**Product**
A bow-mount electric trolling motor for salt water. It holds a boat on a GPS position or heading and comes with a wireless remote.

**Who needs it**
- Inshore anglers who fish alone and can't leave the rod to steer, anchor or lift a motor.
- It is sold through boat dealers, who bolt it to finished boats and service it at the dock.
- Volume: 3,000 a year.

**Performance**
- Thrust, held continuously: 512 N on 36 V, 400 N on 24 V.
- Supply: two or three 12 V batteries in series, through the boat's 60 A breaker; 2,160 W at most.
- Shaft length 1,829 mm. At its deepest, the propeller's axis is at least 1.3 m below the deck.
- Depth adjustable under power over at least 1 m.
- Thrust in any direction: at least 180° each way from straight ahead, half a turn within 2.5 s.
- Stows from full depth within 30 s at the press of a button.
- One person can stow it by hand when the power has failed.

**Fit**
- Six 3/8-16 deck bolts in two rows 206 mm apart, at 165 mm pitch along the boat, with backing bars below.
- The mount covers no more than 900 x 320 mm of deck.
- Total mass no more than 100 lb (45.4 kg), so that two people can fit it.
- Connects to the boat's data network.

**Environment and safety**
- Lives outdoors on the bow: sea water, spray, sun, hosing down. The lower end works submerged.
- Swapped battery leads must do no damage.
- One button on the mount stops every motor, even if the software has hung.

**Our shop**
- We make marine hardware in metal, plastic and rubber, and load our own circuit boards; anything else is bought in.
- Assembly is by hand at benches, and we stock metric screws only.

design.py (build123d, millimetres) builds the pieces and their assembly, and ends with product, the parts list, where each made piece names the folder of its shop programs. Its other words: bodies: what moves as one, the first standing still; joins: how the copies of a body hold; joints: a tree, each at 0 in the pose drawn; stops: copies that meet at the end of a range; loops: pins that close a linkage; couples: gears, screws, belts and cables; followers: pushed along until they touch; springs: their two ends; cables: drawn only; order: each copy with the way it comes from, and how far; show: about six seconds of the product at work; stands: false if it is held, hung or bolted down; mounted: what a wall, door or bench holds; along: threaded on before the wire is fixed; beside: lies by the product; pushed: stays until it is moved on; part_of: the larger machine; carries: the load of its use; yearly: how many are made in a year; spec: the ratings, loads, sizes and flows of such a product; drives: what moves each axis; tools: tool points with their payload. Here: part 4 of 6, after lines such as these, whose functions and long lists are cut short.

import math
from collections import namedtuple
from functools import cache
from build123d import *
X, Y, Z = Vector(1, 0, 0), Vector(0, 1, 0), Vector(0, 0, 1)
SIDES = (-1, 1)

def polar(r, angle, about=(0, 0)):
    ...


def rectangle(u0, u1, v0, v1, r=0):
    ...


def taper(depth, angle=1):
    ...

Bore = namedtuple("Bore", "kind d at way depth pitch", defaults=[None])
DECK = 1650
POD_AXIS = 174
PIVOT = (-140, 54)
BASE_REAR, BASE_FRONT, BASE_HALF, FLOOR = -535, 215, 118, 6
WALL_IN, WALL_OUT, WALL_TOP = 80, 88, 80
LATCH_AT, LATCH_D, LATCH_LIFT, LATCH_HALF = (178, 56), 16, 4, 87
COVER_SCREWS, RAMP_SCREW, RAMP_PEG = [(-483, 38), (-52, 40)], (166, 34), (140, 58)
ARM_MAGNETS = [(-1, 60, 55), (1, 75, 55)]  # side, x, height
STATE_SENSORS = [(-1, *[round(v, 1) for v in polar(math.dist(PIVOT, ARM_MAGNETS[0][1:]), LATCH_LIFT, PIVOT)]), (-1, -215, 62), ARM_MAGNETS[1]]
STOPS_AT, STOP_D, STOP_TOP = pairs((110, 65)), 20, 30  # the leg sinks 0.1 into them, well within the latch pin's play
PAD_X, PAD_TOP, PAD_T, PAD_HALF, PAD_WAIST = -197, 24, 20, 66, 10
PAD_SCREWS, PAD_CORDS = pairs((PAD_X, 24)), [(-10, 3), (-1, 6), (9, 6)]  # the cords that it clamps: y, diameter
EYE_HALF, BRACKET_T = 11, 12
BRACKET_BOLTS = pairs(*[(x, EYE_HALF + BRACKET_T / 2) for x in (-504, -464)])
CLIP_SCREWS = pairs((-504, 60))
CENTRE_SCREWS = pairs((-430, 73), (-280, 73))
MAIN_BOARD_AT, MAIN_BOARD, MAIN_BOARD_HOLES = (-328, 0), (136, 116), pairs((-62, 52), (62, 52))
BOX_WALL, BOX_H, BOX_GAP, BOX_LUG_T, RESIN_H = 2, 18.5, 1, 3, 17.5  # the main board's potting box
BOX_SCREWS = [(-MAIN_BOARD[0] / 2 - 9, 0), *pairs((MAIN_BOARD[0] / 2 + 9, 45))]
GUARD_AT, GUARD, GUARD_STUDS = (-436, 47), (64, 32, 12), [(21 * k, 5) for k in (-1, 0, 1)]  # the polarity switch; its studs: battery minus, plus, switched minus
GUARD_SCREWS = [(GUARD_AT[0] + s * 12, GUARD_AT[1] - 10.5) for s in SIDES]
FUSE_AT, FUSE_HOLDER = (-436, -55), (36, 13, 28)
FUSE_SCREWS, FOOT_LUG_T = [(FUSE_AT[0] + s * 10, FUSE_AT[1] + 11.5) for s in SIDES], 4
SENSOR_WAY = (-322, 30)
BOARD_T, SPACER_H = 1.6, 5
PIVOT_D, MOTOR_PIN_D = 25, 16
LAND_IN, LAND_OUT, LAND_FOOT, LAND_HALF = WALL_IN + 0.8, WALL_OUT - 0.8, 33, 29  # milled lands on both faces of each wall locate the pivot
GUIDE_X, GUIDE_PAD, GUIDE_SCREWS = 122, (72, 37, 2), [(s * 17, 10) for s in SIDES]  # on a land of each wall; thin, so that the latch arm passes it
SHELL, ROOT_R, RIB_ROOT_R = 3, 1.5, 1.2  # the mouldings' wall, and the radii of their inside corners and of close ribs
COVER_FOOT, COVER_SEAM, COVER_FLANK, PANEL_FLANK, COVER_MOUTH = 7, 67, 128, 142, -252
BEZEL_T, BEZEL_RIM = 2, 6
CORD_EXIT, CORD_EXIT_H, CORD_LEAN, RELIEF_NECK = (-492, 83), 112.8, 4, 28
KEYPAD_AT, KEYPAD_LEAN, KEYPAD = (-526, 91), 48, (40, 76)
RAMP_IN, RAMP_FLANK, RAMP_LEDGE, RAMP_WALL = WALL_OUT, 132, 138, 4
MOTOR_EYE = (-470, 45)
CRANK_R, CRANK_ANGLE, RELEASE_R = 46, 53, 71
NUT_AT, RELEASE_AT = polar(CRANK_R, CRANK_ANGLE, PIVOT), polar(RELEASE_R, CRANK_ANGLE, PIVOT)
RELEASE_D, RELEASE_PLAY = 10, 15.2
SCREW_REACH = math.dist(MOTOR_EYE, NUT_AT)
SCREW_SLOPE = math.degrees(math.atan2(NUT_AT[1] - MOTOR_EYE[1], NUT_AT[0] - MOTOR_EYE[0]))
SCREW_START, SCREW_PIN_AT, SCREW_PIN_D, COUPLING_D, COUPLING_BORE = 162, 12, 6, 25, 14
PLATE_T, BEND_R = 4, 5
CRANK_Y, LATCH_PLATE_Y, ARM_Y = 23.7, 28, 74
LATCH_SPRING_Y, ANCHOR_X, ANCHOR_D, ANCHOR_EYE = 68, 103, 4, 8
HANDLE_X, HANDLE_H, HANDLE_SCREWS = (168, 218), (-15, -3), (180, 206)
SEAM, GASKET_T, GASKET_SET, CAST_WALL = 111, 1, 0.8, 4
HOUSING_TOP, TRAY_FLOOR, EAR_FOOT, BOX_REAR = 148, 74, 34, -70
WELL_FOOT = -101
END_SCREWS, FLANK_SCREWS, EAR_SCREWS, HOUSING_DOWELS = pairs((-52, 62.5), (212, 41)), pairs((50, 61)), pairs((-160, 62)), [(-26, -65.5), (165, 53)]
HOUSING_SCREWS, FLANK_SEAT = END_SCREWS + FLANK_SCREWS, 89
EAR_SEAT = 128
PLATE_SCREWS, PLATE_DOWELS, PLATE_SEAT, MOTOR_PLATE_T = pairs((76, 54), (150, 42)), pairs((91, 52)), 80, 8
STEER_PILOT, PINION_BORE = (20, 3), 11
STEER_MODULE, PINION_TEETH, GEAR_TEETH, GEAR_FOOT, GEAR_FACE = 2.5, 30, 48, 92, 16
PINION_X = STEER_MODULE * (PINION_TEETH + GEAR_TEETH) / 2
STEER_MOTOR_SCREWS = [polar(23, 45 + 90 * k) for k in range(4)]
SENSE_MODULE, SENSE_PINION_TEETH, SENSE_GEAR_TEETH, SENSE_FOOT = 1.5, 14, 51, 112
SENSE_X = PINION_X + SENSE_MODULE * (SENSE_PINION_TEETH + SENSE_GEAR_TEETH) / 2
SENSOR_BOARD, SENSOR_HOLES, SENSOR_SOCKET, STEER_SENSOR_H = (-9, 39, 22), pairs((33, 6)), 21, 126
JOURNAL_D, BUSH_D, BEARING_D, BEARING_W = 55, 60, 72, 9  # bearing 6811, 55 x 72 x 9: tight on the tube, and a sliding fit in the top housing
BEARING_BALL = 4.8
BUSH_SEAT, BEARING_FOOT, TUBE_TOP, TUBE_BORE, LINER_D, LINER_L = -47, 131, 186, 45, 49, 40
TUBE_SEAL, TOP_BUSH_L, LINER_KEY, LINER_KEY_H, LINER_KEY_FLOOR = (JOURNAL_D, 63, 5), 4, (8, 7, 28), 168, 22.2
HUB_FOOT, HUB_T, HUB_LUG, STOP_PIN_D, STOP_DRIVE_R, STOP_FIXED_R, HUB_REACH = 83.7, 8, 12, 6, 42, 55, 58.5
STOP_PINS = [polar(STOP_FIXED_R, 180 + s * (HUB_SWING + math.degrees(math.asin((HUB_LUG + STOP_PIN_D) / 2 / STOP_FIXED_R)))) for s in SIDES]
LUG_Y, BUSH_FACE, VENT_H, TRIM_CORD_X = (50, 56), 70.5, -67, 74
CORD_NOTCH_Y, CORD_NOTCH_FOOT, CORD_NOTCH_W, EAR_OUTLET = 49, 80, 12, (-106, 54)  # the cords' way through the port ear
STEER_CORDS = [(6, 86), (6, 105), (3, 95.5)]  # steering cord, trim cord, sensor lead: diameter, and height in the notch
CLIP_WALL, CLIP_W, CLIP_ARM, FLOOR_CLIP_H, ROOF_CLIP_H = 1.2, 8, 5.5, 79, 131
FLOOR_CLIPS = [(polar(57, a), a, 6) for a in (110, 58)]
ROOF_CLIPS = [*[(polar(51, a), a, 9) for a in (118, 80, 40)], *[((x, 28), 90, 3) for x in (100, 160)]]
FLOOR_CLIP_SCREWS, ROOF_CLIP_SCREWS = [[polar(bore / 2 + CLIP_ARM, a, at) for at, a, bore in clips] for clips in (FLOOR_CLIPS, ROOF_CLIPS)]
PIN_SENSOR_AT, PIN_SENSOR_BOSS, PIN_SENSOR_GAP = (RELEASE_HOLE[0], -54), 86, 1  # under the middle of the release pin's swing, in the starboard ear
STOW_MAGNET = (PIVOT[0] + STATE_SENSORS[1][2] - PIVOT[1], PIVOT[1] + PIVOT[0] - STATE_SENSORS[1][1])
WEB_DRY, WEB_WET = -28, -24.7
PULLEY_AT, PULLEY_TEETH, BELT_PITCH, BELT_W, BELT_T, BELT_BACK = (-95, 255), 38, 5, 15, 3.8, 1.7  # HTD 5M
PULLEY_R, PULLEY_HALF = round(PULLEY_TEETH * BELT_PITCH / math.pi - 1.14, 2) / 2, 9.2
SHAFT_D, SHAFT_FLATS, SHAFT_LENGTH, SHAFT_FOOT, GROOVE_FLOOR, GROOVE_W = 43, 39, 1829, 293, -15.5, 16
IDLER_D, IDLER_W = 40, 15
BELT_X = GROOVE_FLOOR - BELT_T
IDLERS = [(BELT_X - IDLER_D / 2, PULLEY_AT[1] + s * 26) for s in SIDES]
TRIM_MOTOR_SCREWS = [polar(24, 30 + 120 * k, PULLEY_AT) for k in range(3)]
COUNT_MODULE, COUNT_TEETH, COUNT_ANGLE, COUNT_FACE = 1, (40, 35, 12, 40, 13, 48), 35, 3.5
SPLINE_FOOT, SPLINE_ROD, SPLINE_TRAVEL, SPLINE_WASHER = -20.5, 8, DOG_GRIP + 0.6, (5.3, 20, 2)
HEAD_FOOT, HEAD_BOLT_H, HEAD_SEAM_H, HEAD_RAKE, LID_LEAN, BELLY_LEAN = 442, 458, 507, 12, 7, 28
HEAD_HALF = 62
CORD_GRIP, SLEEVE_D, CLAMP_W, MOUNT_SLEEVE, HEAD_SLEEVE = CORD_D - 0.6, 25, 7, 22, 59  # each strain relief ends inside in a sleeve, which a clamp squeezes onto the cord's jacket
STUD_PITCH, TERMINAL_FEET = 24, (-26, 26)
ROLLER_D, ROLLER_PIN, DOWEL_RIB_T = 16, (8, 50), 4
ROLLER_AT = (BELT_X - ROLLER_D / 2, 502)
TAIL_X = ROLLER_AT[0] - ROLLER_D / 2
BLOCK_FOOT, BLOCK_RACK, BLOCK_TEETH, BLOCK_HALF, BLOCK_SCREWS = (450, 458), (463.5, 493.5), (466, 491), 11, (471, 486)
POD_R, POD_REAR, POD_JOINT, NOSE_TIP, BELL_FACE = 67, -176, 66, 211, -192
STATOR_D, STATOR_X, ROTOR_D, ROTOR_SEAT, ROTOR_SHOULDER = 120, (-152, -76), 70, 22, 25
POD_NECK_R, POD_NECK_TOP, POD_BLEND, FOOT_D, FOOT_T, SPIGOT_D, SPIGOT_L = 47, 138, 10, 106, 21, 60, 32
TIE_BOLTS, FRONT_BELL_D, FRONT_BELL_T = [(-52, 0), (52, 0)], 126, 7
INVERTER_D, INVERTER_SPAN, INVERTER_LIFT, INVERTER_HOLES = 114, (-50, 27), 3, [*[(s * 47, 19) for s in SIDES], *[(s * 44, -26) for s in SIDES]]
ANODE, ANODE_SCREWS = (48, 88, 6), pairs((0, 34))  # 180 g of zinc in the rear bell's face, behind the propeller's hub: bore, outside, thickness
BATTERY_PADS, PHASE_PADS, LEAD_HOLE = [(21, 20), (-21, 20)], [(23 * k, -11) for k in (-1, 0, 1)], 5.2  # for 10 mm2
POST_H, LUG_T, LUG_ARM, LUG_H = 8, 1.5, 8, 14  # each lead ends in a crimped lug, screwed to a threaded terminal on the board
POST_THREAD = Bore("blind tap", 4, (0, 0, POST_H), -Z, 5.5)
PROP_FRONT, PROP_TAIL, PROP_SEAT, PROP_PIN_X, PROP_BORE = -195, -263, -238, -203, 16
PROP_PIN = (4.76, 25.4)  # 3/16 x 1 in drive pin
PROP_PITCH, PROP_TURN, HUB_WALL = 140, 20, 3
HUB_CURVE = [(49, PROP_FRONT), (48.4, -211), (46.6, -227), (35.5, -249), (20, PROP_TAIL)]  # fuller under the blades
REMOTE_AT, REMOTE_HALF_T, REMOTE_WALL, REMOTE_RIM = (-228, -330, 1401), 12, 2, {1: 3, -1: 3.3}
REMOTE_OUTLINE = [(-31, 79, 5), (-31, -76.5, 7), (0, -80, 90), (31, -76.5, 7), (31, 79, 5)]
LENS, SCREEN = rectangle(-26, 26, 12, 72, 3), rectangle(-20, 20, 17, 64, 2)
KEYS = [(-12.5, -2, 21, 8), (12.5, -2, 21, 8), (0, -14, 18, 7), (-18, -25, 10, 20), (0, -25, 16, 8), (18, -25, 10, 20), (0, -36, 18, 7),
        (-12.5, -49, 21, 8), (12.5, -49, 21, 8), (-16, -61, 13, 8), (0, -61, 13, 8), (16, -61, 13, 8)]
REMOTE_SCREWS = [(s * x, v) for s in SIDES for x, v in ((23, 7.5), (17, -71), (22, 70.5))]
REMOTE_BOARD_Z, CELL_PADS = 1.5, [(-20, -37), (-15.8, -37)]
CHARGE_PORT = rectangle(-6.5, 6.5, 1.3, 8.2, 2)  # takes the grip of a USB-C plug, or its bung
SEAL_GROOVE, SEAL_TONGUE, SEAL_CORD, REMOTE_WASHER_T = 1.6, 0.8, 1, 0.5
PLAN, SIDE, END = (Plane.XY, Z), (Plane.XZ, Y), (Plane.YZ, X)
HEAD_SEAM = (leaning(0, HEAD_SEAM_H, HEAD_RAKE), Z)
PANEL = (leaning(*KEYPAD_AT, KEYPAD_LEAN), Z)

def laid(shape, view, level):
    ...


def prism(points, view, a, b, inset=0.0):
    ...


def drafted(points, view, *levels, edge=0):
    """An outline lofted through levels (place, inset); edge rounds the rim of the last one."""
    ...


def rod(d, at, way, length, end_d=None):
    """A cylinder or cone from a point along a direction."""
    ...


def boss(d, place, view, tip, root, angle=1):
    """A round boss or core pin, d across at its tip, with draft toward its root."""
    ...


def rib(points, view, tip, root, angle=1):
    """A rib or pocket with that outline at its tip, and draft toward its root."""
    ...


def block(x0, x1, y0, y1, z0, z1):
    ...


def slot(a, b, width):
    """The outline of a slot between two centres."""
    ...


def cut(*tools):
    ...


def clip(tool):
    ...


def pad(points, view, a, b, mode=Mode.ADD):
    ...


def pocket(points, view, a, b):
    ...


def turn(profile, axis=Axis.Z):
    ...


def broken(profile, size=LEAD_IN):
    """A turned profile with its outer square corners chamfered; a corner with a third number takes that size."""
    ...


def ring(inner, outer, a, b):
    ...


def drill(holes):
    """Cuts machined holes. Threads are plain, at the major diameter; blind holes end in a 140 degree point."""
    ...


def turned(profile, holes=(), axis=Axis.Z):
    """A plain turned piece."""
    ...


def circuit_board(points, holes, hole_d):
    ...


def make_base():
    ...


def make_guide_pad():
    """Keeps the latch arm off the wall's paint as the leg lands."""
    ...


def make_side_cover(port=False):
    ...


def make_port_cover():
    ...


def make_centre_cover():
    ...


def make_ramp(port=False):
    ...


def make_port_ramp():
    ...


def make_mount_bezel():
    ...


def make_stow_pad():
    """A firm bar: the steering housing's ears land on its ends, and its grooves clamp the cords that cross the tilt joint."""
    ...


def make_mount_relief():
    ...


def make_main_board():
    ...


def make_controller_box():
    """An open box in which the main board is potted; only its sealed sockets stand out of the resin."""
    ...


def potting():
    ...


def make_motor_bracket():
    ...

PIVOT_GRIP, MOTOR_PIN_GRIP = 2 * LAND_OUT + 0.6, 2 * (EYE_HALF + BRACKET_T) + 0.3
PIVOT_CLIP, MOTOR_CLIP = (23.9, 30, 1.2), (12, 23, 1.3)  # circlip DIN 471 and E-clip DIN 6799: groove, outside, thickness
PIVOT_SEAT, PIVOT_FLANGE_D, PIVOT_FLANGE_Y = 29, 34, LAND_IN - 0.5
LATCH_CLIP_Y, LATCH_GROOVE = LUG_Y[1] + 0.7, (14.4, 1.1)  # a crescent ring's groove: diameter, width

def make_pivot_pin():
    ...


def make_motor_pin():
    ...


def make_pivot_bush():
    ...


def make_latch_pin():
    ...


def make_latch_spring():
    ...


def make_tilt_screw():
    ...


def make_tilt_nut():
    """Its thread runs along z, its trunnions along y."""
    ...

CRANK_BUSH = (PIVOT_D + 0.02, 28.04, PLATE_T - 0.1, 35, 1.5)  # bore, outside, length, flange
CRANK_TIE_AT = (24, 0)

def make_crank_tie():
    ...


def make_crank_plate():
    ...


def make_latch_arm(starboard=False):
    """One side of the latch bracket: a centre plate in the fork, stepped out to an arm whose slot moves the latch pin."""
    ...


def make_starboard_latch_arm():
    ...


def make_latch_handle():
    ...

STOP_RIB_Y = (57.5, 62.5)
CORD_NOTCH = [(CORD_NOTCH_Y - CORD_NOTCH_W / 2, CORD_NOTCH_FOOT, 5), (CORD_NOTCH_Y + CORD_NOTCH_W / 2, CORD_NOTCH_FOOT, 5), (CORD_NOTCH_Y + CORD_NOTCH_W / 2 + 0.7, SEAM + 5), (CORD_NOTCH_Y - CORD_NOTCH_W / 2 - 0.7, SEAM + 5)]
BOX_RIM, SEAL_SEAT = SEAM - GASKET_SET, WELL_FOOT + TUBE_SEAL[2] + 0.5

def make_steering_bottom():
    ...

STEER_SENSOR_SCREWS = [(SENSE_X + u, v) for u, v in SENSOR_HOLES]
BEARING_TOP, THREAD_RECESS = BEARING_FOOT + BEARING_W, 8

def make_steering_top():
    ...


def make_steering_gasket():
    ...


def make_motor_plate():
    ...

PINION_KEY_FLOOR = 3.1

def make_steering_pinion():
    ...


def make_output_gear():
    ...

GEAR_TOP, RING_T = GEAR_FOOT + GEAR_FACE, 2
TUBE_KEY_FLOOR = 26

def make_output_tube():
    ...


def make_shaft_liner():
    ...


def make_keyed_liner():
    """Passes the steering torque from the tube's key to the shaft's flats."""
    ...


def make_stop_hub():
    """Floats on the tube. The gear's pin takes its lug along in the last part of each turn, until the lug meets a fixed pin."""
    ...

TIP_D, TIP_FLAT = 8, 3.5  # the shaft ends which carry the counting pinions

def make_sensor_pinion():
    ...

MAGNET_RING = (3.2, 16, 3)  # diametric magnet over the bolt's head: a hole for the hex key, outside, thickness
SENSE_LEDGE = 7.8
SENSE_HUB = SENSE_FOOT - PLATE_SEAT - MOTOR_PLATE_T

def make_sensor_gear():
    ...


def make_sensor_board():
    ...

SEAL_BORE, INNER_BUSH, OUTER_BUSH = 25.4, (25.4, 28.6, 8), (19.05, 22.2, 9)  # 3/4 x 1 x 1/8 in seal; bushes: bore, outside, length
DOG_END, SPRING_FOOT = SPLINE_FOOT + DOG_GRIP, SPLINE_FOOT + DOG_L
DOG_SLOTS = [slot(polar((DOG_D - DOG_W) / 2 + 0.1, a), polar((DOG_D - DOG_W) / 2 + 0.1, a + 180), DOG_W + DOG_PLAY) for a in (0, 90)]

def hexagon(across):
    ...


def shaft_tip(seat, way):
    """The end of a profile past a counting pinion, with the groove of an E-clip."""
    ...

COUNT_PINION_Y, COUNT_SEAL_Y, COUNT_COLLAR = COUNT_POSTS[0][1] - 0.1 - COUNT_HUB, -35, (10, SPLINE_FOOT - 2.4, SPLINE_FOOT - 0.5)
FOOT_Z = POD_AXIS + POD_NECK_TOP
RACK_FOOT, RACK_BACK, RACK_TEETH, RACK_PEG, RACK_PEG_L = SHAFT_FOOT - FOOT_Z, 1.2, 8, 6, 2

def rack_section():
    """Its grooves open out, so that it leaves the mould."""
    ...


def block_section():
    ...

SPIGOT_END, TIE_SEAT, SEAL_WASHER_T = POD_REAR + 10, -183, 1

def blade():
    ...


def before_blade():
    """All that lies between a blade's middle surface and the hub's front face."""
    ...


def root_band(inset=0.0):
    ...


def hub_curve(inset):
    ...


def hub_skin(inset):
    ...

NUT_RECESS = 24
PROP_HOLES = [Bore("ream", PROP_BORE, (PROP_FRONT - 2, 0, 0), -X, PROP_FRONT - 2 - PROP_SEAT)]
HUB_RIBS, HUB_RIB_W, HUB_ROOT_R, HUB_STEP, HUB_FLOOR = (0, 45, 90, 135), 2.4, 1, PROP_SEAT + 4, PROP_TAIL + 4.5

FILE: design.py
def hub_pockets(boss_d, front, rear):
    """One tier of the pockets between the hub's ribs, from a boss out to the wall."""
    wall, levels = hub_curve(HUB_WALL), []
    for x in (front + (rear - front) * k / 4 for k in range(5)):
        outer, lean = wall.find_intersection_points(Axis((x, 0, 0), Y))[0].Y, taper(x - front, 0.6)
        with BuildSketch(Plane.YZ.offset(x), mode=Mode.PRIVATE) as level:
            Circle(outer)
            Circle(boss_d / 2 + lean, mode=Mode.SUBTRACT)
            for a in HUB_RIBS:
                Rectangle(3 * outer, HUB_RIB_W + 2 * taper(x - PROP_FRONT, 0.6), rotation=a, mode=Mode.SUBTRACT)
            fillet(level.vertices(), HUB_ROOT_R)
        levels.append(sorted(level.sketch.faces(), key=lambda f: math.atan2(f.center().Z, f.center().Y)))
    return [Solid.make_loft([face.outer_wire() for face in column]) for column in zip(*levels)]


@cache
def propeller_moulding():
    with BuildPart() as propeller:
        add(hub_skin(0))
        cuff = boss(2 * HUB_CURVE[0][0] + 0.4, (0, 0), END, PROP_FRONT, PROP_SEAT, 0.6) & root_band() & before_blade()  # fills the blade's shadow
        add([part.rotate(Axis.X, a) for a in (0, 180) for part in (blade(), cuff)])
        cut(*hub_pockets(PROP_BORE + 8, PROP_FRONT + 0.5, HUB_STEP))
        cut(*hub_pockets(NUT_RECESS + 7, HUB_STEP, HUB_FLOOR))
        cut(boss(ANODE[1] - 4, (0, 0), END, PROP_FRONT - 2, PROP_FRONT + 1, 3))
        cut(boss(PROP_BORE - 1.6, (0, 0), END, PROP_SEAT - 1, PROP_FRONT, 0.6), boss(NUT_RECESS, (0, 0), END, PROP_SEAT, PROP_TAIL - 1))
        pocket(slot((PROP_PIN_X, 0), (PROP_FRONT + 5, 0), PROP_PIN[0] + 0.2), SIDE, -13, 13)
    return propeller.part


def make_propeller():
    """Glass-filled polyester, which keeps its strength in water: full thrust gives 40 MPa at the blades' roots."""
    with BuildPart() as propeller:
        add(propeller_moulding())
        drill(PROP_HOLES)
    return propeller.part


# ================================================================ Remote
def remote_skin(inset, way):
    """The front (way 1) or the back (way -1), whose rim is wider for the seal's groove."""
    side = inset * REMOTE_RIM[way] / REMOTE_WALL
    return drafted(REMOTE_OUTLINE, PLAN, (-way * bool(inset), side), (way * (REMOTE_HALF_T - inset), side + 0.4), edge=3 - inset)


def rim_band(width, a, b):
    """A band along the middle of the case's rim."""
    return prism(REMOTE_OUTLINE, PLAN, a, b, (REMOTE_RIM[-1] - width) / 2) - prism(REMOTE_OUTLINE, PLAN, a, b, (REMOTE_RIM[-1] + width) / 2)


def charge_port(grow=0):
    """The opening's wall has draft for its slide."""
    return drafted(CHARGE_PORT, SIDE, (-75.8, -grow), (-81, -grow - 0.08))


def key_outline(u, v, w, h):
    return rectangle(u - w / 2, u + w / 2, v - h / 2, v + h / 2, 2.5)


KEY_FLOOR, LENS_T = REMOTE_HALF_T - REMOTE_WALL, 1


def make_remote_front():
    with BuildPart() as front:
        add(remote_skin(0, 1))
        cut(remote_skin(REMOTE_WALL, 1))
        add([boss(5.5, at, PLAN, REMOTE_BOARD_Z + BOARD_T, KEY_FLOOR + 0.5) for at in REMOTE_SCREWS])
        pocket(LENS, PLAN, REMOTE_HALF_T - LENS_T, 20)
        pocket(SCREEN, PLAN, 5, 20)
        add(rim_band(0.9, -SEAL_TONGUE, 0))
        cut(charge_port())
        cut(*[prism(key_outline(*key), PLAN, 5, 20, -0.3) for key in KEYS], *[rod(1.7, (*at, 0), Z, KEY_FLOOR - 0.2) for at in REMOTE_SCREWS])
    return front.part


def make_remote_back():
    with BuildPart() as back:
        add(remote_skin(0, -1))
        cut(remote_skin(REMOTE_WALL, -1))
        webs = [rectangle(x, x + math.copysign(7, x), y - 2, y + 2) for x, y in REMOTE_SCREWS if y > 0] + [rectangle(x - 2, x + 2, y, y + 7) for x, y in REMOTE_SCREWS if y > SCREEN[-1][1]]
        add([rib(web, PLAN, -0.2, -KEY_FLOOR - 0.5) & remote_skin(REMOTE_WALL / 2, -1) for web in webs])  # join the upper bosses to the rim
        cut(rim_band(1.2, -SEAL_GROOVE, 0))
        add([boss(8, at, PLAN, REMOTE_BOARD_Z, -KEY_FLOOR - 0.5) for at in REMOTE_SCREWS])
        cut(*[boss(5, at, PLAN, REMOTE_BOARD_Z - 2, -13) for at in REMOTE_SCREWS], *[rod(2.5, (*at, -2), Z, 5) for at in REMOTE_SCREWS])
    return back.part


def make_remote_lens():
    with BuildPart() as lens:
        add(prism(LENS, PLAN, 0, LENS_T, 0.15))
    return lens.part


KEY_MAT, SWITCH_H = rectangle(-26.5, 26.5, -67, 3.6, 3), 2.6


def make_remote_keys():
    board_top = REMOTE_BOARD_Z + BOARD_T
    with BuildPart() as mat:
        pad(KEY_MAT, PLAN, KEY_FLOOR - 1.5, KEY_FLOOR)
        add([drafted(key_outline(*key), PLAN, (KEY_FLOOR, 0), (REMOTE_HALF_T + 1.5, 0.1), edge=0.8) for key in KEYS])
        add([boss(3.5, key[:2], PLAN, board_top + SWITCH_H, KEY_FLOOR - 1) for key in KEYS])
        add([boss(3, (s * 24.5, v), PLAN, board_top, KEY_FLOOR - 1) for s in SIDES for v in (1.5, -9, -25, -42, -56, -64.5)])  # feet on the board
        add(prism(KEY_MAT, PLAN, KEY_FLOOR, KEY_FLOOR + 0.3, 0.3) - prism(KEY_MAT, PLAN, KEY_FLOOR, KEY_FLOOR + 0.3, 1.1))  # they press this bead onto the front
    return mat.part


def make_remote_board():
    return circuit_board(rectangle(-27.5, 27.5, -74, 74, 5), REMOTE_SCREWS, 2.4)


# ================================================================ Bought parts
def socket(across, top, depth):
    pocket(hexagon(across), PLAN, top - depth, top + 1)


def screw(d, length, head, key=0):
    """A screw with the profile of its head; the face that bears is z = 0."""
    with BuildPart() as part:
        tip = min(0.6, 0.12 * d)
        turn([(0, -length), (d / 2 - tip, -length), (d / 2, -length + tip), *head, (0, head[-1][1])])
        if key:
            socket(key, head[-1][1], 0.5 * d)
    return part.part


def cap_screw(d, length):
    r, key = {3: (2.75, 2.5), 4: (3.5, 3), 5: (4.25, 4), 6: (5, 5), 8: (6.5, 6)}[d]
    return screw(d, length, [(d / 2, 0), (r, 0), (r, 0.9 * d), (0.9 * r, d)], key)


def button_screw(d, length):
    r, k, key = {5: (4.75, 2.75, 3), 6: (5.25, 3.3, 4)}[d]
    return screw(d, length, [(d / 2, 0), (r, 0), (r, 0.15 * k), (0.9 * r, 0.4 * k), (0.42 * r, k)], key)


def sunk_screw(d, length):
    return screw(d, length, [(d / 2, -0.62 * d), (1.12 * d, 0)], {3: 2, 4: 2.5, 6: 4}[d])


def pan_screw(d, length):
    return screw(d, length, [(d / 2, 0), (2.8, 0), (2.8, 1.1), (1.6, 2.4)])


def tapping_screw(d, length):
    return turned([(0, -length), (0.1 * d, -length), (d / 2, 0.8 * d - length), (d / 2, 0), (0.95 * d, 0), (0.95 * d, 0.48 * d), (0.62 * d, 0.83 * d), (0, 0.83 * d)])


def set_screw(d, length):
    return screw(d, length, [(d / 2, 0)], d / 2)


def shoulder_bolt(d, length, thread, thread_l):
    """The shoulder stands on z = 0."""
    return screw(thread, thread_l, [(thread / 2, 0), (d / 2, 0), (d / 2, length), (d / 2 + 1.8, length), (d / 2 + 1.8, length + 3)], 2.5)


def locknut(d, across, body, height):
    with BuildPart() as nut:
        pad(hexagon(across), PLAN, 0, body)
        turn([(0, body), (0.47 * across, body), (0.4 * across, height), (0, height)])
        Hole(d / 2)
    return nut.part


def washer(inner, outer, thick):
    return turned(ring(inner, outer, 0, thick))


def grommet(bore, hole, wall, lip=1):
    """Its groove starts at z = 0."""
    return turned([(bore / 2, -2), (hole / 2, -2), (hole / 2 + lip, 0), (hole / 2 + 0.05, 0), (hole / 2 + 0.05, wall), (hole / 2 + lip, wall), (hole / 2 + lip, wall + 2), (bore / 2, wall + 2)])


def dowel(d, length):
    return turned(broken([(0, 0), (d / 2, 0), (d / 2, length), (0, length)], min(0.6, d / 10)))


def diamond_pin(d, length, shank):
    """A dowel that is relieved above its shank. Its two narrow lands lie across x, the way to its round mate, so that it gives along that line."""
    lands = [polar(d / 2 - 0.01, a) for a in (80, 100, 260, 280)]
    with BuildPart() as pin:
        add([dowel(d, length), dowel(d + 0.07, shank)])
        cut(block(-d, d, -d, d, shank, length + 1) - prism([(0.35 * d, 0), *lands[:2], (-0.35 * d, 0), *lands[2:]], PLAN, shank, length + 1))
    return pin.part


def toward(place, mate):
    """The turn that points x from a place to its mate."""
    return Rot(0, 0, math.degrees(math.atan2(mate[1] - place[1], mate[0] - place[0])))


def circlip(groove, outer, thick):
    """Widest opposite its gap, and half as wide at its ends."""
    shift = (outer - groove) / 8
    with BuildPart() as part:
        add(rod(outer - 2 * shift, (shift, 0, 0), Z, thick))
        cut(rod(groove, (0, 0, -1), Z, thick + 2))
        pocket(rectangle(-outer, 0, -0.05 * groove, 0.05 * groove), PLAN, -1, 3)
    return part.part


def e_clip(groove, outer, thick):
    with BuildPart() as part:
        turn(ring(groove, outer, 0, thick))
        pocket([(0, -0.42 * groove), (outer, -0.6 * groove), (outer, 0.6 * groove), (0, 0.42 * groove)], PLAN, -1, 3)
    return part.part


def o_ring(bore, cord):
    return Solid.make_torus((bore + cord) / 2, cord / 2)


def ball_row(bore, outside, width, ball):
    """The room that the balls of a deep-groove bearing run in."""
    return Pos(0, 0, width / 2) * Solid.make_torus((bore + outside) / 4, ball / 2)


def flanged_bush(inner, outer, length, flange_d, flange_t):
    """The flange stands on z = 0."""
    return turned([(inner / 2, -length), (outer / 2, -length), (outer / 2, 0), (flange_d / 2, 0), (flange_d / 2, flange_t), (inner / 2, flange_t)])


def lip_seal(inner, outer, width):
    return turned([(inner / 2, 0), (outer / 2, 0), (outer / 2, width), (outer / 2 - 1, width), (outer / 2 - 1, width / 2), (inner / 2 + 1, width / 2), (inner / 2 + 1, width), (inner / 2, width)])


def parallel_key(width, height, length):
    return prism(slot((0, width / 2 - length / 2), (0, length / 2 - width / 2), width), END, 0, height)


def tilt_motor():
    with BuildPart() as case:
        pad(rectangle(-16, 24, -16, 16, 12), SIDE, 0.2 - EYE_HALF, EYE_HALF - 0.2)
        turn(broken([(0, 22), (27, 22, 3), (27, 104), (28, 104), (28, 150, 2), (17, 150), (17, 160), (COUPLING_BORE / 2 + 0.05, 160), (COUPLING_BORE / 2 + 0.05, 135), (0, 135)]), Axis.X)
        cut(rod(MOTOR_PIN_D, (0, -20, 0), Y, 40))
    return case.part


def tilt_motor_shaft():
    with BuildPart() as output:
        turn(broken([(0, 135.1), (COUPLING_BORE / 2, 135.1), (COUPLING_BORE / 2, SCREW_START + 20), (0, SCREW_START + 20)]), Axis.X)
        cut(rod(SCREW_PIN_D, (SCREW_START + SCREW_PIN_AT, -10, 0), Y, 20))
    return output.part


STEER_MOTOR_HOLES = [Bore("blind tap", 5, (x, y, 0), -Z, 9) for x, y in STEER_MOTOR_SCREWS]


def steering_motor():
    return turned(broken([(0, -172), (28, -172, 3), (28, -62), (31, -62), (31, 0), (STEER_PILOT[0] / 2 - 0.01, 0), (STEER_PILOT[0] / 2 - 0.01, STEER_PILOT[1]), (6.05, STEER_PILOT[1]), (6.05, -20), (0, -20)]), STEER_MOTOR_HOLES)


def steering_motor_shaft():
    shoulder = SENSE_FOOT - PLATE_SEAT
    with BuildPart() as output:
        turn(broken([(0, -19.9), (6, -19.9), (6, GEAR_FOOT - PLATE_SEAT, 0), (PINION_BORE / 2 + 0.01, GEAR_FOOT - PLATE_SEAT), (PINION_BORE / 2 + 0.01, shoulder), (TIP_D / 2, shoulder), *shaft_tip(shoulder + 5, 1)]))
        cut(block(TIP_FLAT, 5, -5, 5, shoulder, 50), parallel_key(4, 4, 14).moved(Location((PINION_KEY_FLOOR, 0, GEAR_FOOT + GEAR_FACE / 2 - PLATE_SEAT))))
    return output.part


TRIM_MOTOR_HOLES = [Bore("blind tap", 6, (x, WEB_DRY, h), -Y, 11) for x, h in TRIM_MOTOR_SCREWS]
CAN_AT, TRIM_PILOT = (-50.3, 227.5), 3


def trim_motor():
    x, h = PULLEY_AT
    with BuildPart() as case:
        add(rod(61, (x, WEB_DRY, h), -Y, 27))
        add(rod(24, (x - 22, -42, CAN_AT[1] + 1), X, 62))
        add(rod(42, (x + 38, *CAN_AT), X, 122))
        add(rod(37, (x + 160, *CAN_AT), X, 30))  # brake
        add(rod(SEAL_BORE - 0.02, (x, WEB_DRY, h), Y, TRIM_PILOT))
        cut(rod(19.2, (x, WEB_DRY + TRIM_PILOT, h), -Y, 14 + TRIM_PILOT), rod(12.1, (x, WEB_DRY, h), -Y, 30))
        drill(TRIM_MOTOR_HOLES)
    return case.part


def trim_motor_shaft():
    """Hollow, with a cross slot in its end for the spline's dogs."""
    tail, ledge = COUNT_PINION_Y + COUNT_FACE + 0.2, COUNT_COLLAR[1] - 0.1
    with BuildPart() as output:
        turn(broken([(TIP_D / 2 + 0.05, tail), (6, tail), (6, WEB_DRY - 13.9), (9.525, WEB_DRY - 13.9), (9.525, DOG_END), (5.25, DOG_END), (5.25, ledge), (TIP_D / 2 + 0.05, ledge)], 0.3))
        cut(*[prism(way, PLAN, SPLINE_FOOT, 0) for way in DOG_SLOTS])
    return output.part


def release_pin():
    r, lock = RELEASE_D / 2, LATCH_PLATE_Y + PLATE_T + 0.1
    knob = [(0, -111), (4, -111), (4, -108), (11, -108), (11, -103), (8, -100), (8, -94), (10.5, -91), (10.5, -89), (6.5, -89), (6.5, -75), (10, -75), (10, -72.3), (r, -72.3)]
    return turned([*knob, (r, lock), (r + 0.5, lock + 0.1), (r + 0.5, lock + 1), (r, lock + 3), (r, 41), (r - 1, 42), (0, 42)])


SENSOR_NUT = 4
PIN_SENSOR_REACH = round(RELEASE_AT[1] - RELEASE_D / 2 - PIN_SENSOR_GAP - PIN_SENSOR_BOSS - SENSOR_NUT, 1)
PIN_SENSOR_TAIL = 50 - PIN_SENSOR_REACH


def barrel_sensor(reach, tail=19):
    """Screwed in until its face is at z = -reach, and locked by its nut."""
    with BuildPart() as sensor:
        turn([(0, -reach), (4, -reach), (4, tail - 3), (2.5, tail), (0, tail)])
        pad(hexagon(13), PLAN, 0, SENSOR_NUT)
    return sensor.part


def spring_anchor():
    """A threaded post with a cross hole for the spring's hook."""
    with BuildPart() as post:
        turn(broken([(0, -5), (ANCHOR_D / 2, -5), (ANCHOR_D / 2, ANCHOR_EYE), (0, ANCHOR_EYE)], 0.3))
        cut(rod(1.5, (-3, 0, ANCHOR_EYE - 2.5), X, 6))
    return post.part


def cord_seal():
    """Slides down into the partition's notch; the gasket closes over it."""
    with BuildPart() as seal:
        add(prism(CORD_NOTCH, END, BOX_REAR - 2, BOX_REAR + CAST_WALL + 2, -0.7))
        add([prism(CORD_NOTCH, END, x, x + 1.3, -2) for x in (BOX_REAR - 2, BOX_REAR + CAST_WALL + 0.7)])
        clip(block(-100, 0, 0, 100, 0, BOX_RIM))
        cut(*[rod(d - 0.2, (BOX_REAR - 3, CORD_NOTCH_Y, h), X, 12) for d, h in STEER_CORDS])
    return seal.part


def booted_stud(x, y, foot):
    """The boot over a stud and its lugs."""
    return [rod(18, (x, y, foot), Z, 3), rod(15, (x, y, foot + 3), Z, 5, 12)]


def terminal_block():
    with BuildPart() as terminals:
        pad(rectangle(-32, 32, -11, 11, 4), PLAN, 0, 6)
        pad(rectangle(-21, 21, -11, 11, 2), PLAN, 6, 12)
        pad(rectangle(-1, 1, -11, 11), PLAN, 12, 22)
        add([part for s in SIDES for part in booted_stud(s * STUD_PITCH / 2, 0, 12)])
        cut(*[rod(4.5, (x, 0, -1), Z, 8) for x in TERMINAL_FEET])
    return terminals.part


def polarity_switch():
    length, width, height = GUARD
    with BuildPart() as module:
        pad(rectangle(-length / 2, length / 2, -width / 2, width / 2, 4), PLAN, 0, FOOT_LUG_T)
        pad(rectangle(-length / 2, length / 2, 11 - width / 2, width / 2, 4), PLAN, FOOT_LUG_T, height)
        add([part for u, v in GUARD_STUDS for part in booted_stud(u, v, height)])
        cut(*[rod(4.5, (x - GUARD_AT[0], y - GUARD_AT[1], -1), Z, 8) for x, y in GUARD_SCREWS])
    return module.part


def fuse_holder():
    """The cap over its blade fuse pulls off upward."""
    length, width, height = FUSE_HOLDER
    with BuildPart() as holder:
        pad(rectangle(-length / 2, length / 2, -width / 2, width / 2 + 10, 3), PLAN, 0, FOOT_LUG_T)
        pad(rectangle(-length / 2, length / 2, -width / 2, width / 2, 3), PLAN, FOOT_LUG_T, height / 2)
        pad(rectangle(3 - length / 2, length / 2 - 3, 1 - width / 2, width / 2 - 1, 3), PLAN, height / 2, height)
        cut(*[rod(4.5, (x - FUSE_AT[0], y - FUSE_AT[1], -1), Z, 8) for x, y in FUSE_SCREWS])
    return holder.part


def p_clip(bore, wall=2, width=12, arm=8, hole=5.3):
    """Its screw stands at the origin, and its loop lies along x."""
    centre = Vector(-width / 2, -bore / 2 - arm, bore / 2 + wall)
    with BuildPart() as part:
        add([rod(bore + 2 * wall, centre, X, width), block(-width / 2, width / 2, centre.Y, width / 2, 0, wall)])
        cut(rod(bore, centre, X, width), rod(hole, (0, 0, -1), Z, 4))
    return part.part


def cord_clip(bore):
    return p_clip(bore, CLIP_WALL, CLIP_W, CLIP_ARM, 3.2)


def membrane(points, keys):
    """A membrane keypad with its domes."""
    with BuildPart() as panel:
        pad(points, PLAN, 0, 1)
        add([rod(d, (u, v, 1), Z, 0.6, d - 1.5) for d, u, v in keys])
    return panel.part


def gland():
    with BuildPart() as part:
        turn([(4, -8), (8, -8), (8, 0), (7.6, 3.5), (7.6, 5.5), (10.6, 5.5), (10.6, 19), (7.6, 25), (4, 25)])
        add(prism(hexagon(19), PLAN, 0, 3.5) - rod(8, (0, 0, -1), Z, 6))
    return part.part


def lift_belt():
    x, h = ROLLER_AT
    with BuildPart() as belt:
        with BuildSketch(Plane.XZ):
            with Locations((x, DECK + h)):
                Circle(ROLLER_D / 2 + BELT_T)
                Circle(ROLLER_D / 2, mode=Mode.SUBTRACT)
                Rectangle(40, 20, align=(Align.CENTER, Align.MIN), mode=Mode.INTERSECT)
        extrude(amount=BELT_W / 2, both=True)
        run = [(-RACK_BACK, FOOT_Z + RACK_FOOT), (-RACK_BACK, FOOT_Z + FOOT_T), (0, FOOT_Z + FOOT_T + 14), (0, DECK + h)]
        pad([*[(GROOVE_FLOOR + dx, z) for dx, z in run], *[(BELT_X + dx, z) for dx, z in reversed(run)]], SIDE, -BELT_W / 2, BELT_W / 2)
        add(block(TAIL_X - BELT_T, TAIL_X, -BELT_W / 2, BELT_W / 2, DECK + BLOCK_RACK[0], DECK + h))
        cut(*[Solid.extrude(laid(face, SIDE, -BELT_W).moved(Location(Z * zero)), Y * 2 * BELT_W) for face, zero in ((rack_section(), FOOT_Z), (block_section(), DECK))])
        cut(*[rod(3.2, (TAIL_X + 1, 0, DECK + at), -X, 6) for at in BLOCK_SCREWS])
    return belt.part


def belt_loop():
    pulley, idler = Vector(*PULLEY_AT), Vector(*IDLERS[1])
    span = idler - pulley
    leave = math.degrees(math.atan2(span.Y, span.X) + math.acos((PULLEY_R + BELT_BACK + IDLER_D / 2) / span.length))
    flip = lambda p: (p[0], 2 * PULLEY_AT[1] - p[1])
    with BuildPart() as belt:
        with BuildSketch(Plane.XZ):
            with BuildLine():
                tips = []
                for wrap, bend_r in ((PULLEY_R, IDLER_D / 2 + BELT_BACK), (PULLEY_R + BELT_BACK, IDLER_D / 2)):
                    a, b, c, d = polar(wrap, leave, PULLEY_AT), *[polar(bend_r, angle, IDLERS[1]) for angle in (180 + leave, 290, 330)]
                    ThreePointArc(a, polar(wrap, 180, PULLEY_AT), flip(a))
                    for side in (tuple, flip):
                        Line(side(a), side(b))
                        ThreePointArc(side(b), side(c), side(d))
                    tips.append(d)
                Line(*tips)
                Line(*map(flip, tips))
            make_face()
        extrude(amount=BELT_W / 2, both=True)
    return belt.part


def stator():
    a, b = STATOR_X
    with BuildPart() as part:
        turn([(ROTOR_D / 2 + 0.8, a), (38, a - 12), (46, a - 12), (48, a), (STATOR_D / 2 + 0.045, a), (STATOR_D / 2 + 0.045, b), (48, b), (46, b + 14), (38, b + 14), (ROTOR_D / 2 + 0.8, b)], Axis.X)
        add([block(b, b + 8, s * 7.2, s * 10, -55, -51) for s in SIDES])  # the fork that clocks it as it drops into the warm body
        cut(*[rod(8, (a - 20, y, z), X, 120) for y, z in TIE_BOLTS])
    return part.part


def anode():
    return turned(ring(*ANODE[:2], 0, ANODE[2]), [Bore(kind, d, (y, z, ANODE[2]), -Z, ANODE[2]) for y, z in ANODE_SCREWS for kind, d in (("drill", 4.5), ("sink", 9))])


def power_terminal():
    """Soldered to the board with its other parts; its spigot stands in the plated hole."""
    return turned([(0, -BOARD_T + 0.1), (LEAD_HOLE / 2 - 0.05, -BOARD_T + 0.1), (LEAD_HOLE / 2 - 0.05, 0), (4, 0), (4, POST_H), (0, POST_H)], [POST_THREAD])


def cable_lug():
    """Its screw stands at the origin, and its barrel beside it on +x."""
    with BuildPart() as lug:
        pad(slot((0, 0), (LUG_ARM, 0), 8.5), PLAN, 0, LUG_T)
        add(rod(7, (LUG_ARM, 0, LUG_T), Z, LUG_H - LUG_T))
        cut(rod(4.3, (0, 0, -1), Z, 4), rod(4.6, (LUG_ARM, 0, 5), Z, LUG_H))
    return lug.part


def network_plug():
    return turned([(0, -17), (4.4, -17), (4.4, 1), (7, 8), (7, 36), (5, 36), (5, 39), (7.5, 39), (7.5, 45), (5, 45), (5, 48), (10, 48), (10, 61), (8, 63), (0, 63)])


# ================================================================ Assembly
def at(x, y, h, way=Z, x_dir=None, zero=DECK):
    """A place above the deck, with the piece's z along way."""
    return Plane((x, y, zero + h), x_dir=x_dir or (X if abs(way.X) < 0.5 else Y), z_dir=way).location


def in_pod(x, y, z, way=X):
    return at(x, y, z, way, zero=POD_AXIS)


def on_pulley(y, way=Y):
    return at(PULLEY_AT[0], y, PULLEY_AT[1], way)


def clip_places(clips, screws, h, way):
    return [at(x, y, h, way, Vector(*polar(1, heading)).cross(way)) for (_, heading, _), (x, y) in zip(clips, screws)]


ON_DECK, POD = Pos(0, 0, DECK), Pos(0, 0, POD_AXIS)
ACTUATOR = at(MOTOR_EYE[0], 0, MOTOR_EYE[1]) * Rot(0, -SCREW_SLOPE, 0)
CORD_OUT = at(*CORD_EXIT, CORD_EXIT_H) * Rot(0, -CORD_LEAN, 0)
REMOTE = Plane(REMOTE_AT, x_dir=X, z_dir=-Y).location
PROPELLER = POD * Rot(PROP_TURN, 0, 0)
TIE_AT = polar(CRANK_TIE_AT[0], CRANK_ANGLE, PIVOT)
PLATE_TOP = PLATE_SEAT + MOTOR_PLATE_T
DOWELLED = [(HOUSING_DOWELS, SEAM), (PLATE_DOWELS, PLATE_SEAT)]  # each joint has one round dowel and one diamond pin
INVERTER_FACE = POD_JOINT + INVERTER_LIFT + BOARD_T
FLANK_RISE = Vector(0, math.tan(math.radians(LID_LEAN)), 1)


def on_flank(side):
    """The lid's flat flank, with x along the seam."""
    along, rise = HEAD_SEAM[0].x_dir, Vector(0, -side * FLANK_RISE.Y, 1)
    flank = Plane((0, side * HEAD_HALF, DECK + HEAD_SEAM_H), x_dir=along, z_dir=along.cross(rise))
    return flank.offset(-BEZEL_T * (side > 0)).location


if __name__ == "__main__":
    m3_pan, m4_sunk, tapping = pan_screw(3, 12), sunk_screw(4, 12), tapping_screw(4.2, 16)
    magnet, magnet_ring, anchor = dowel(6, 3), washer(*MAGNET_RING), spring_anchor()
    cord_clamp = washer(SLEEVE_D - 0.8, SLEEVE_D + 0.6, CLAMP_W)
    sensor_board, clip_6, seal_6 = make_sensor_board(), e_clip(6, 12, 0.7), washer(6.7, 10, SEAL_WASHER_T)

    def copies(piece, places):
        return [place * piece for place in places]

    assembly = Compound(children=[
        ON_DECK * make_base(),  # Base-1
        *copies(make_guide_pad(), [at(GUIDE_X, s * LAND_IN, LAND_FOOT, -s * Y, s * X) for s in SIDES]),  # Guide pad
        *copies(sunk_screw(3, 8), [at(GUIDE_X + u, s * (LAND_IN - GUIDE_PAD[2]), LAND_FOOT + v, -s * Y) for s in SIDES for u, v in GUIDE_SCREWS]),  # Guide screw
        ON_DECK * make_side_cover(),  # Starboard cover-1
        ON_DECK * make_port_cover(),  # Port cover-1
        *copies(washer(6.4, 12, 1.6), [at(x, s * (WALL_OUT + SHELL), h, s * Y) for s in SIDES for x, h in COVER_SCREWS]),  # Cover washer
        *copies(button_screw(6, 12), [at(x, s * (WALL_OUT + SHELL + 1.6), h, s * Y) for s in SIDES for x, h in COVER_SCREWS]),  # Cover screw
        *copies(make_mount_bezel(), [at(0, y, 0, -Y) for y in (-COVER_FLANK, COVER_FLANK + BEZEL_T)]),  # Mount bezel
        ON_DECK * make_centre_cover(),  # Centre cover-1
        *copies(washer(5.3, 10, 1), [at(x, y, FLOOR + SHELL) for x, y in CENTRE_SCREWS]),  # Centre washer
        *copies(cap_screw(5, 10), [at(x, y, FLOOR + SHELL + 1) for x, y in CENTRE_SCREWS]),  # Centre screw
        ON_DECK * PANEL[0].location * membrane(rectangle(-KEYPAD[0] / 2 + 8, KEYPAD[0] / 2 + 6, -KEYPAD[1] / 2, KEYPAD[1] / 2, 5), [(12, 3, 16), (6, 9, -6), (6, -3, -6)]),  # Indicator panel-1
        ON_DECK * make_ramp(),  # Starboard ramp-1
        ON_DECK * make_port_ramp(),  # Port ramp-1
        *copies(cap_screw(8, 12), [at(RAMP_SCREW[0], s * (RAMP_IN + 4), RAMP_SCREW[1], s * Y) for s in SIDES]),  # Ramp screw
        at(PAD_X - PAD_T / 2, 0, FLOOR, X) * make_stow_pad(),  # Stow pad-1
        *copies(button_screw(5, 16), [at(x, y, FLOOR + PAD_WAIST) for x, y in PAD_SCREWS]),  # Pad screw
        *copies(turned([(0, -6), (3, -6), (3, 0), (STOP_D / 2, 0), (STOP_D / 2, STOP_TOP - FLOOR), (0, STOP_TOP - FLOOR)]), [at(x, y, FLOOR) for x, y in STOPS_AT]),  # Deploy stop
        *copies(barrel_sensor(WALL_OUT - WALL_IN), [at(x, s * WALL_OUT, h, s * Y) for s, x, h in STATE_SENSORS]),  # State sensor
        *copies(grommet(7, 10.2, WALL_OUT - WALL_IN), [at(SENSOR_WAY[0], s * WALL_IN, SENSOR_WAY[1], s * Y) for s in SIDES]),  # Wall grommet
        at(*CLIP_SCREWS[0], FLOOR, Z, -X) * p_clip(5),  # Network lead clip-1
        at(*CLIP_SCREWS[1], FLOOR) * p_clip(16),  # Battery lead clip-1
        *copies(cap_screw(5, 8), [at(x, y, FLOOR + 2) for x, y in CLIP_SCREWS]),  # Clip screw
        at(*MAIN_BOARD_AT, FLOOR + SPACER_H) * make_main_board(),  # Main board-1
        at(*MAIN_BOARD_AT, FLOOR) * make_controller_box(),  # Controller box-1
        at(*MAIN_BOARD_AT, FLOOR) * potting(),  # Potting resin-1

        *copies(cap_screw(4, 8), [at(MAIN_BOARD_AT[0] + x, y, FLOOR + BOX_LUG_T) for x, y in BOX_SCREWS]),  # Box screw
        at(*GUARD_AT, FLOOR) * polarity_switch(),  # Polarity switch-1
        at(*FUSE_AT, FLOOR) * fuse_holder(),  # Fuse holder-1
        *copies(cap_screw(4, 10), [at(x, y, FLOOR + FOOT_LUG_T) for x, y in GUARD_SCREWS + FUSE_SCREWS]),  # Terminal screw
        CORD_OUT * make_mount_relief(),  # Mount strain relief-1
        CORD_OUT * Pos(0, 0, 1 - MOUNT_SLEEVE) * cord_clamp,  # Cord clamp-1
        *copies(make_motor_bracket(), [at(0, y, 0, -Y) for y in (-EYE_HALF, EYE_HALF + BRACKET_T)]),  # Motor bracket
        *copies(sunk_screw(6, 16), [at(x, y, 0, -Z) for x, y in BRACKET_BOLTS]),  # Bracket bolt
        at(MOTOR_EYE[0], -MOTOR_PIN_GRIP / 2, MOTOR_EYE[1], Y) * make_motor_pin(),  # Motor pin-1
        at(MOTOR_EYE[0], MOTOR_PIN_GRIP / 2, MOTOR_EYE[1], Y, -Z) * e_clip(*MOTOR_CLIP),  # Motor clip-1
        ACTUATOR * tilt_motor(),  # Tilt motor-1
        ACTUATOR * tilt_motor_shaft(),  # Tilt motor shaft-1
        ACTUATOR * Pos(SCREW_START, 0, 0) * Rot(0, 90, 0) * make_tilt_screw(),  # Tilt screw-1
        ACTUATOR * Pos(SCREW_START + SCREW_PIN_AT, 12, 0) * Rot(90, 0, 0) * dowel(SCREW_PIN_D, 24),  # Screw pin-1
        ACTUATOR * Pos(SCREW_REACH, 0, 0) * Rot(0, 90, 0) * make_tilt_nut(),  # Tilt nut-1
        *copies(make_crank_plate(), [at(PIVOT[0], s * CRANK_Y, PIVOT[1], s * Y) * Rot(0, 0, -s * CRANK_ANGLE) for s in SIDES]),  # Crank plate
        *copies(flanged_bush(*CRANK_BUSH), [at(PIVOT[0], s * CRANK_Y, PIVOT[1], -s * Y) for s in SIDES]),  # Crank bush
        at(TIE_AT[0], 0, TIE_AT[1], Y) * make_crank_tie(),  # Crank tie-1
        *copies(m4_sunk, [at(TIE_AT[0], s * (CRANK_Y + PLATE_T), TIE_AT[1], s * Y) for s in SIDES]),  # Crank screw
        ON_DECK * make_starboard_latch_arm(),  # Starboard latch arm-1
        ON_DECK * make_latch_arm(),  # Port latch arm-1
        at(sum(HANDLE_X) / 2, 0, sum(HANDLE_H) / 2) * make_latch_handle(),  # Latch handle-1
        *copies(m4_sunk, [at(x, s * (ARM_Y + PLATE_T), sum(HANDLE_H) / 2, s * Y) for s in SIDES for x in HANDLE_SCREWS]),  # Handle screw
        *copies(magnet, [at(x, s * (ARM_Y + 1), h, s * Y) for s, x, h in ARM_MAGNETS]),  # Arm magnet
        at(RELEASE_AT[0], 0, RELEASE_AT[1], Y) * release_pin(),  # Release pin-1
        at(LATCH_AT[0], 0, LATCH_AT[1], Y) * make_latch_pin(),  # Latch pin-1
        *copies(e_clip(LATCH_GROOVE[0], 20, 1), [at(LATCH_AT[0], s * (LATCH_CLIP_Y + 0.05), LATCH_AT[1], s * Y, -X) for s in SIDES]),  # Latch clip
        *copies(anchor, [at(ANCHOR_X, s * STOP_RIB_Y[1], LATCH_AT[1], s * Y) for s in SIDES] + [at(LATCH_AT[0] - LATCH_D / 2, s * LATCH_SPRING_Y, LATCH_AT[1], -X) for s in SIDES]),  # Spring anchor
        *copies(make_latch_spring(), [at(ANCHOR_X + ANCHOR_D / 2, s * LATCH_SPRING_Y, LATCH_AT[1], X) for s in SIDES]),  # Latch spring
        at(PIVOT[0], -PIVOT_GRIP / 2, PIVOT[1], Y) * make_pivot_pin(),  # Pivot pin-1
        at(PIVOT[0], PIVOT_GRIP / 2, PIVOT[1], Y, -Z) * circlip(*PIVOT_CLIP),  # Pivot clip-1
        *copies(make_pivot_bush(), [at(PIVOT[0], s * PIVOT_FLANGE_Y, PIVOT[1], -s * Y) for s in SIDES]),  # Pivot bush

        ON_DECK * make_steering_bottom(),  # Steering bottom housing-1
        ON_DECK * make_steering_top(),  # Steering top housing-1
        at(0, 0, BOX_RIM) * make_steering_gasket(),  # Steering gasket-1
        *copies(cap_screw(6, 55), [at(x, y, TRAY_FLOOR, -Z) for x, y in END_SCREWS]),  # Housing screw
        *copies(cap_screw(6, 40), [at(x, y, FLANK_SEAT, -Z) for x, y in FLANK_SCREWS]),  # Flank screw
        *copies(cap_screw(8, 30), [at(x, y, EAR_SEAT) for x, y in EAR_SCREWS]),  # Ear screw
        *copies(dowel(5, 16), [at(*places[0], h - 8.6) for places, h in DOWELLED]),  # Housing dowel
        *copies(diamond_pin(5, 16, 8), [at(*places[1], h - 8.6) * toward(*places) for places, h in DOWELLED]),  # Housing diamond pin
        at(STOW_MAGNET[0], -68.5, STOW_MAGNET[1], -Y) * magnet,  # Stow magnet-1
        at(-51.2, 0, VENT_H, -X) * turned([(0, -6), (6, -6), (6, 0), (7.5, 0), (7.5, 4), (6, 5), (0, 5)]),  # Vent plug-1
        at(*PIN_SENSOR_AT, PIN_SENSOR_BOSS + SENSOR_NUT, -Z, Y) * barrel_sensor(PIN_SENSOR_REACH, PIN_SENSOR_TAIL),  # Release pin sensor-1
        at(0, 0, SEAL_SEAT, -Z) * lip_seal(TUBE_SEAL[0], TUBE_SEAL[1] + 0.1, TUBE_SEAL[2]),  # Tube seal-1
        at(0, 0, (BEARING_TOP + HOUSING_TOP - TOP_BUSH_L) / 2) * o_ring(JOURNAL_D, 3),  # Tube O-ring-1
        at(0, 0, BUSH_SEAT) * flanged_bush(JOURNAL_D + 0.06, BUSH_D + 0.04, 48, 68, 2),  # Lower bush-1
        at(0, 0, HOUSING_TOP) * flanged_bush(JOURNAL_D + 0.4, BUSH_D + 0.04, TOP_BUSH_L, 68, 2),  # Top bush-1
        at(0, 0, HOUSING_TOP + 2.05) * washer(JOURNAL_D + 0.5, 72, 1.9),  # Thrust washer-1
        at(0, 0, BEARING_FOOT) * (washer(JOURNAL_D, 61, BEARING_W) - ball_row(JOURNAL_D, BEARING_D, BEARING_W, BEARING_BALL + 0.1)),  # Steering bearing inner-1
        at(0, 0, BEARING_FOOT) * (washer(61.1, BEARING_D, BEARING_W) + ball_row(JOURNAL_D, BEARING_D, BEARING_W, BEARING_BALL)),  # Steering bearing outer-1
        ON_DECK * make_output_tube(),  # Output tube-1
        at(0, 0, WELL_FOOT) * make_shaft_liner(),  # Shaft liner-1
        at(0, 0, TUBE_TOP - LINER_L) * make_keyed_liner(),  # Keyed liner-1
        at(0, -LINER_KEY_FLOOR, LINER_KEY_H, Z, -Y) * parallel_key(*LINER_KEY),  # Liner key-1
        at(0, 0, HUB_FOOT) * make_stop_hub(),  # Stop hub-1
        *copies(dowel(STOP_PIN_D, 20), [at(x, y, PLATE_SEAT - 8.8) for x, y in STOP_PINS]),  # Stop pin
        at(0, 0, GEAR_FOOT) * make_output_gear(),  # Output gear-1
        at(STOP_DRIVE_R, 0, HUB_FOOT + 1) * dowel(STOP_PIN_D, 20),  # Gear pin-1
        at(TUBE_KEY_FLOOR, 0, GEAR_FOOT + GEAR_FACE / 2) * parallel_key(8, 7, 15),  # Gear key-1
        at(0, 0, GEAR_TOP + 0.05) * circlip(57, 68, RING_T),  # Retaining ring-1
        at(PINION_X, 0, PLATE_SEAT) * make_motor_plate(),  # Motor plate-1
        *copies(cap_screw(5, 16), [at(x, y, PLATE_TOP) for x, y in PLATE_SCREWS]),  # Plate screw
        at(PINION_X, 0, PLATE_SEAT) * steering_motor(),  # Steering motor-1
        at(PINION_X, 0, PLATE_SEAT) * steering_motor_shaft(),  # Steering motor shaft-1
        *copies(button_screw(5, 16), [at(PINION_X + x, y, PLATE_TOP) for x, y in STEER_MOTOR_SCREWS]),  # Steering motor screw
        at(PINION_X, 0, PLATE_SEAT + STEER_PILOT[1]) * lip_seal(12, STEER_PILOT[0] + 0.1, 5),  # Steering seal-1
        at(PINION_X, 0, GEAR_FOOT) * make_steering_pinion(),  # Steering pinion-1
        at(PINION_X + PINION_KEY_FLOOR, 0, GEAR_FOOT + GEAR_FACE / 2) * parallel_key(4, 4, 14),  # Pinion key-1
        at(PINION_X, 0, SENSE_FOOT) * make_sensor_pinion(),  # Sensor pinion-1
        at(PINION_X, 0, SENSE_FOOT + 5) * clip_6,  # Pinion clip-1
        at(SENSE_X, 0, SENSE_FOOT) * make_sensor_gear(),  # Sensor gear-1
        at(SENSE_X, 0, PLATE_TOP) * shoulder_bolt(6, SENSE_HUB + 4.3, 5, 6),  # Sensor gear bolt-1
        at(SENSE_X, 0, SENSE_FOOT + SENSE_LEDGE) * magnet_ring,  # Ring magnet-1
        at(SENSE_X, 0, STEER_SENSOR_H + BOARD_T, -Z) * sensor_board,  # Rotation sensor board-1
        *copies(pan_screw(3, 8), [at(x, y, STEER_SENSOR_H, -Z) for x, y in STEER_SENSOR_SCREWS]),  # Sensor screw
        at(TRIM_CORD_X, 0, HOUSING_TOP - CAST_WALL) * grommet(5.8, 12.9, CAST_WALL, 0.5),  # Cord grommet-1
        ON_DECK * cord_seal(),  # Cord seal-1
        *copies(cord_clip(6), clip_places(FLOOR_CLIPS, FLOOR_CLIP_SCREWS, FLOOR_CLIP_H, Z)),  # Floor clip
        *copies(cord_clip(9), clip_places(ROOF_CLIPS, ROOF_CLIP_SCREWS, ROOF_CLIP_H, -Z)[:3]),  # Roof clip
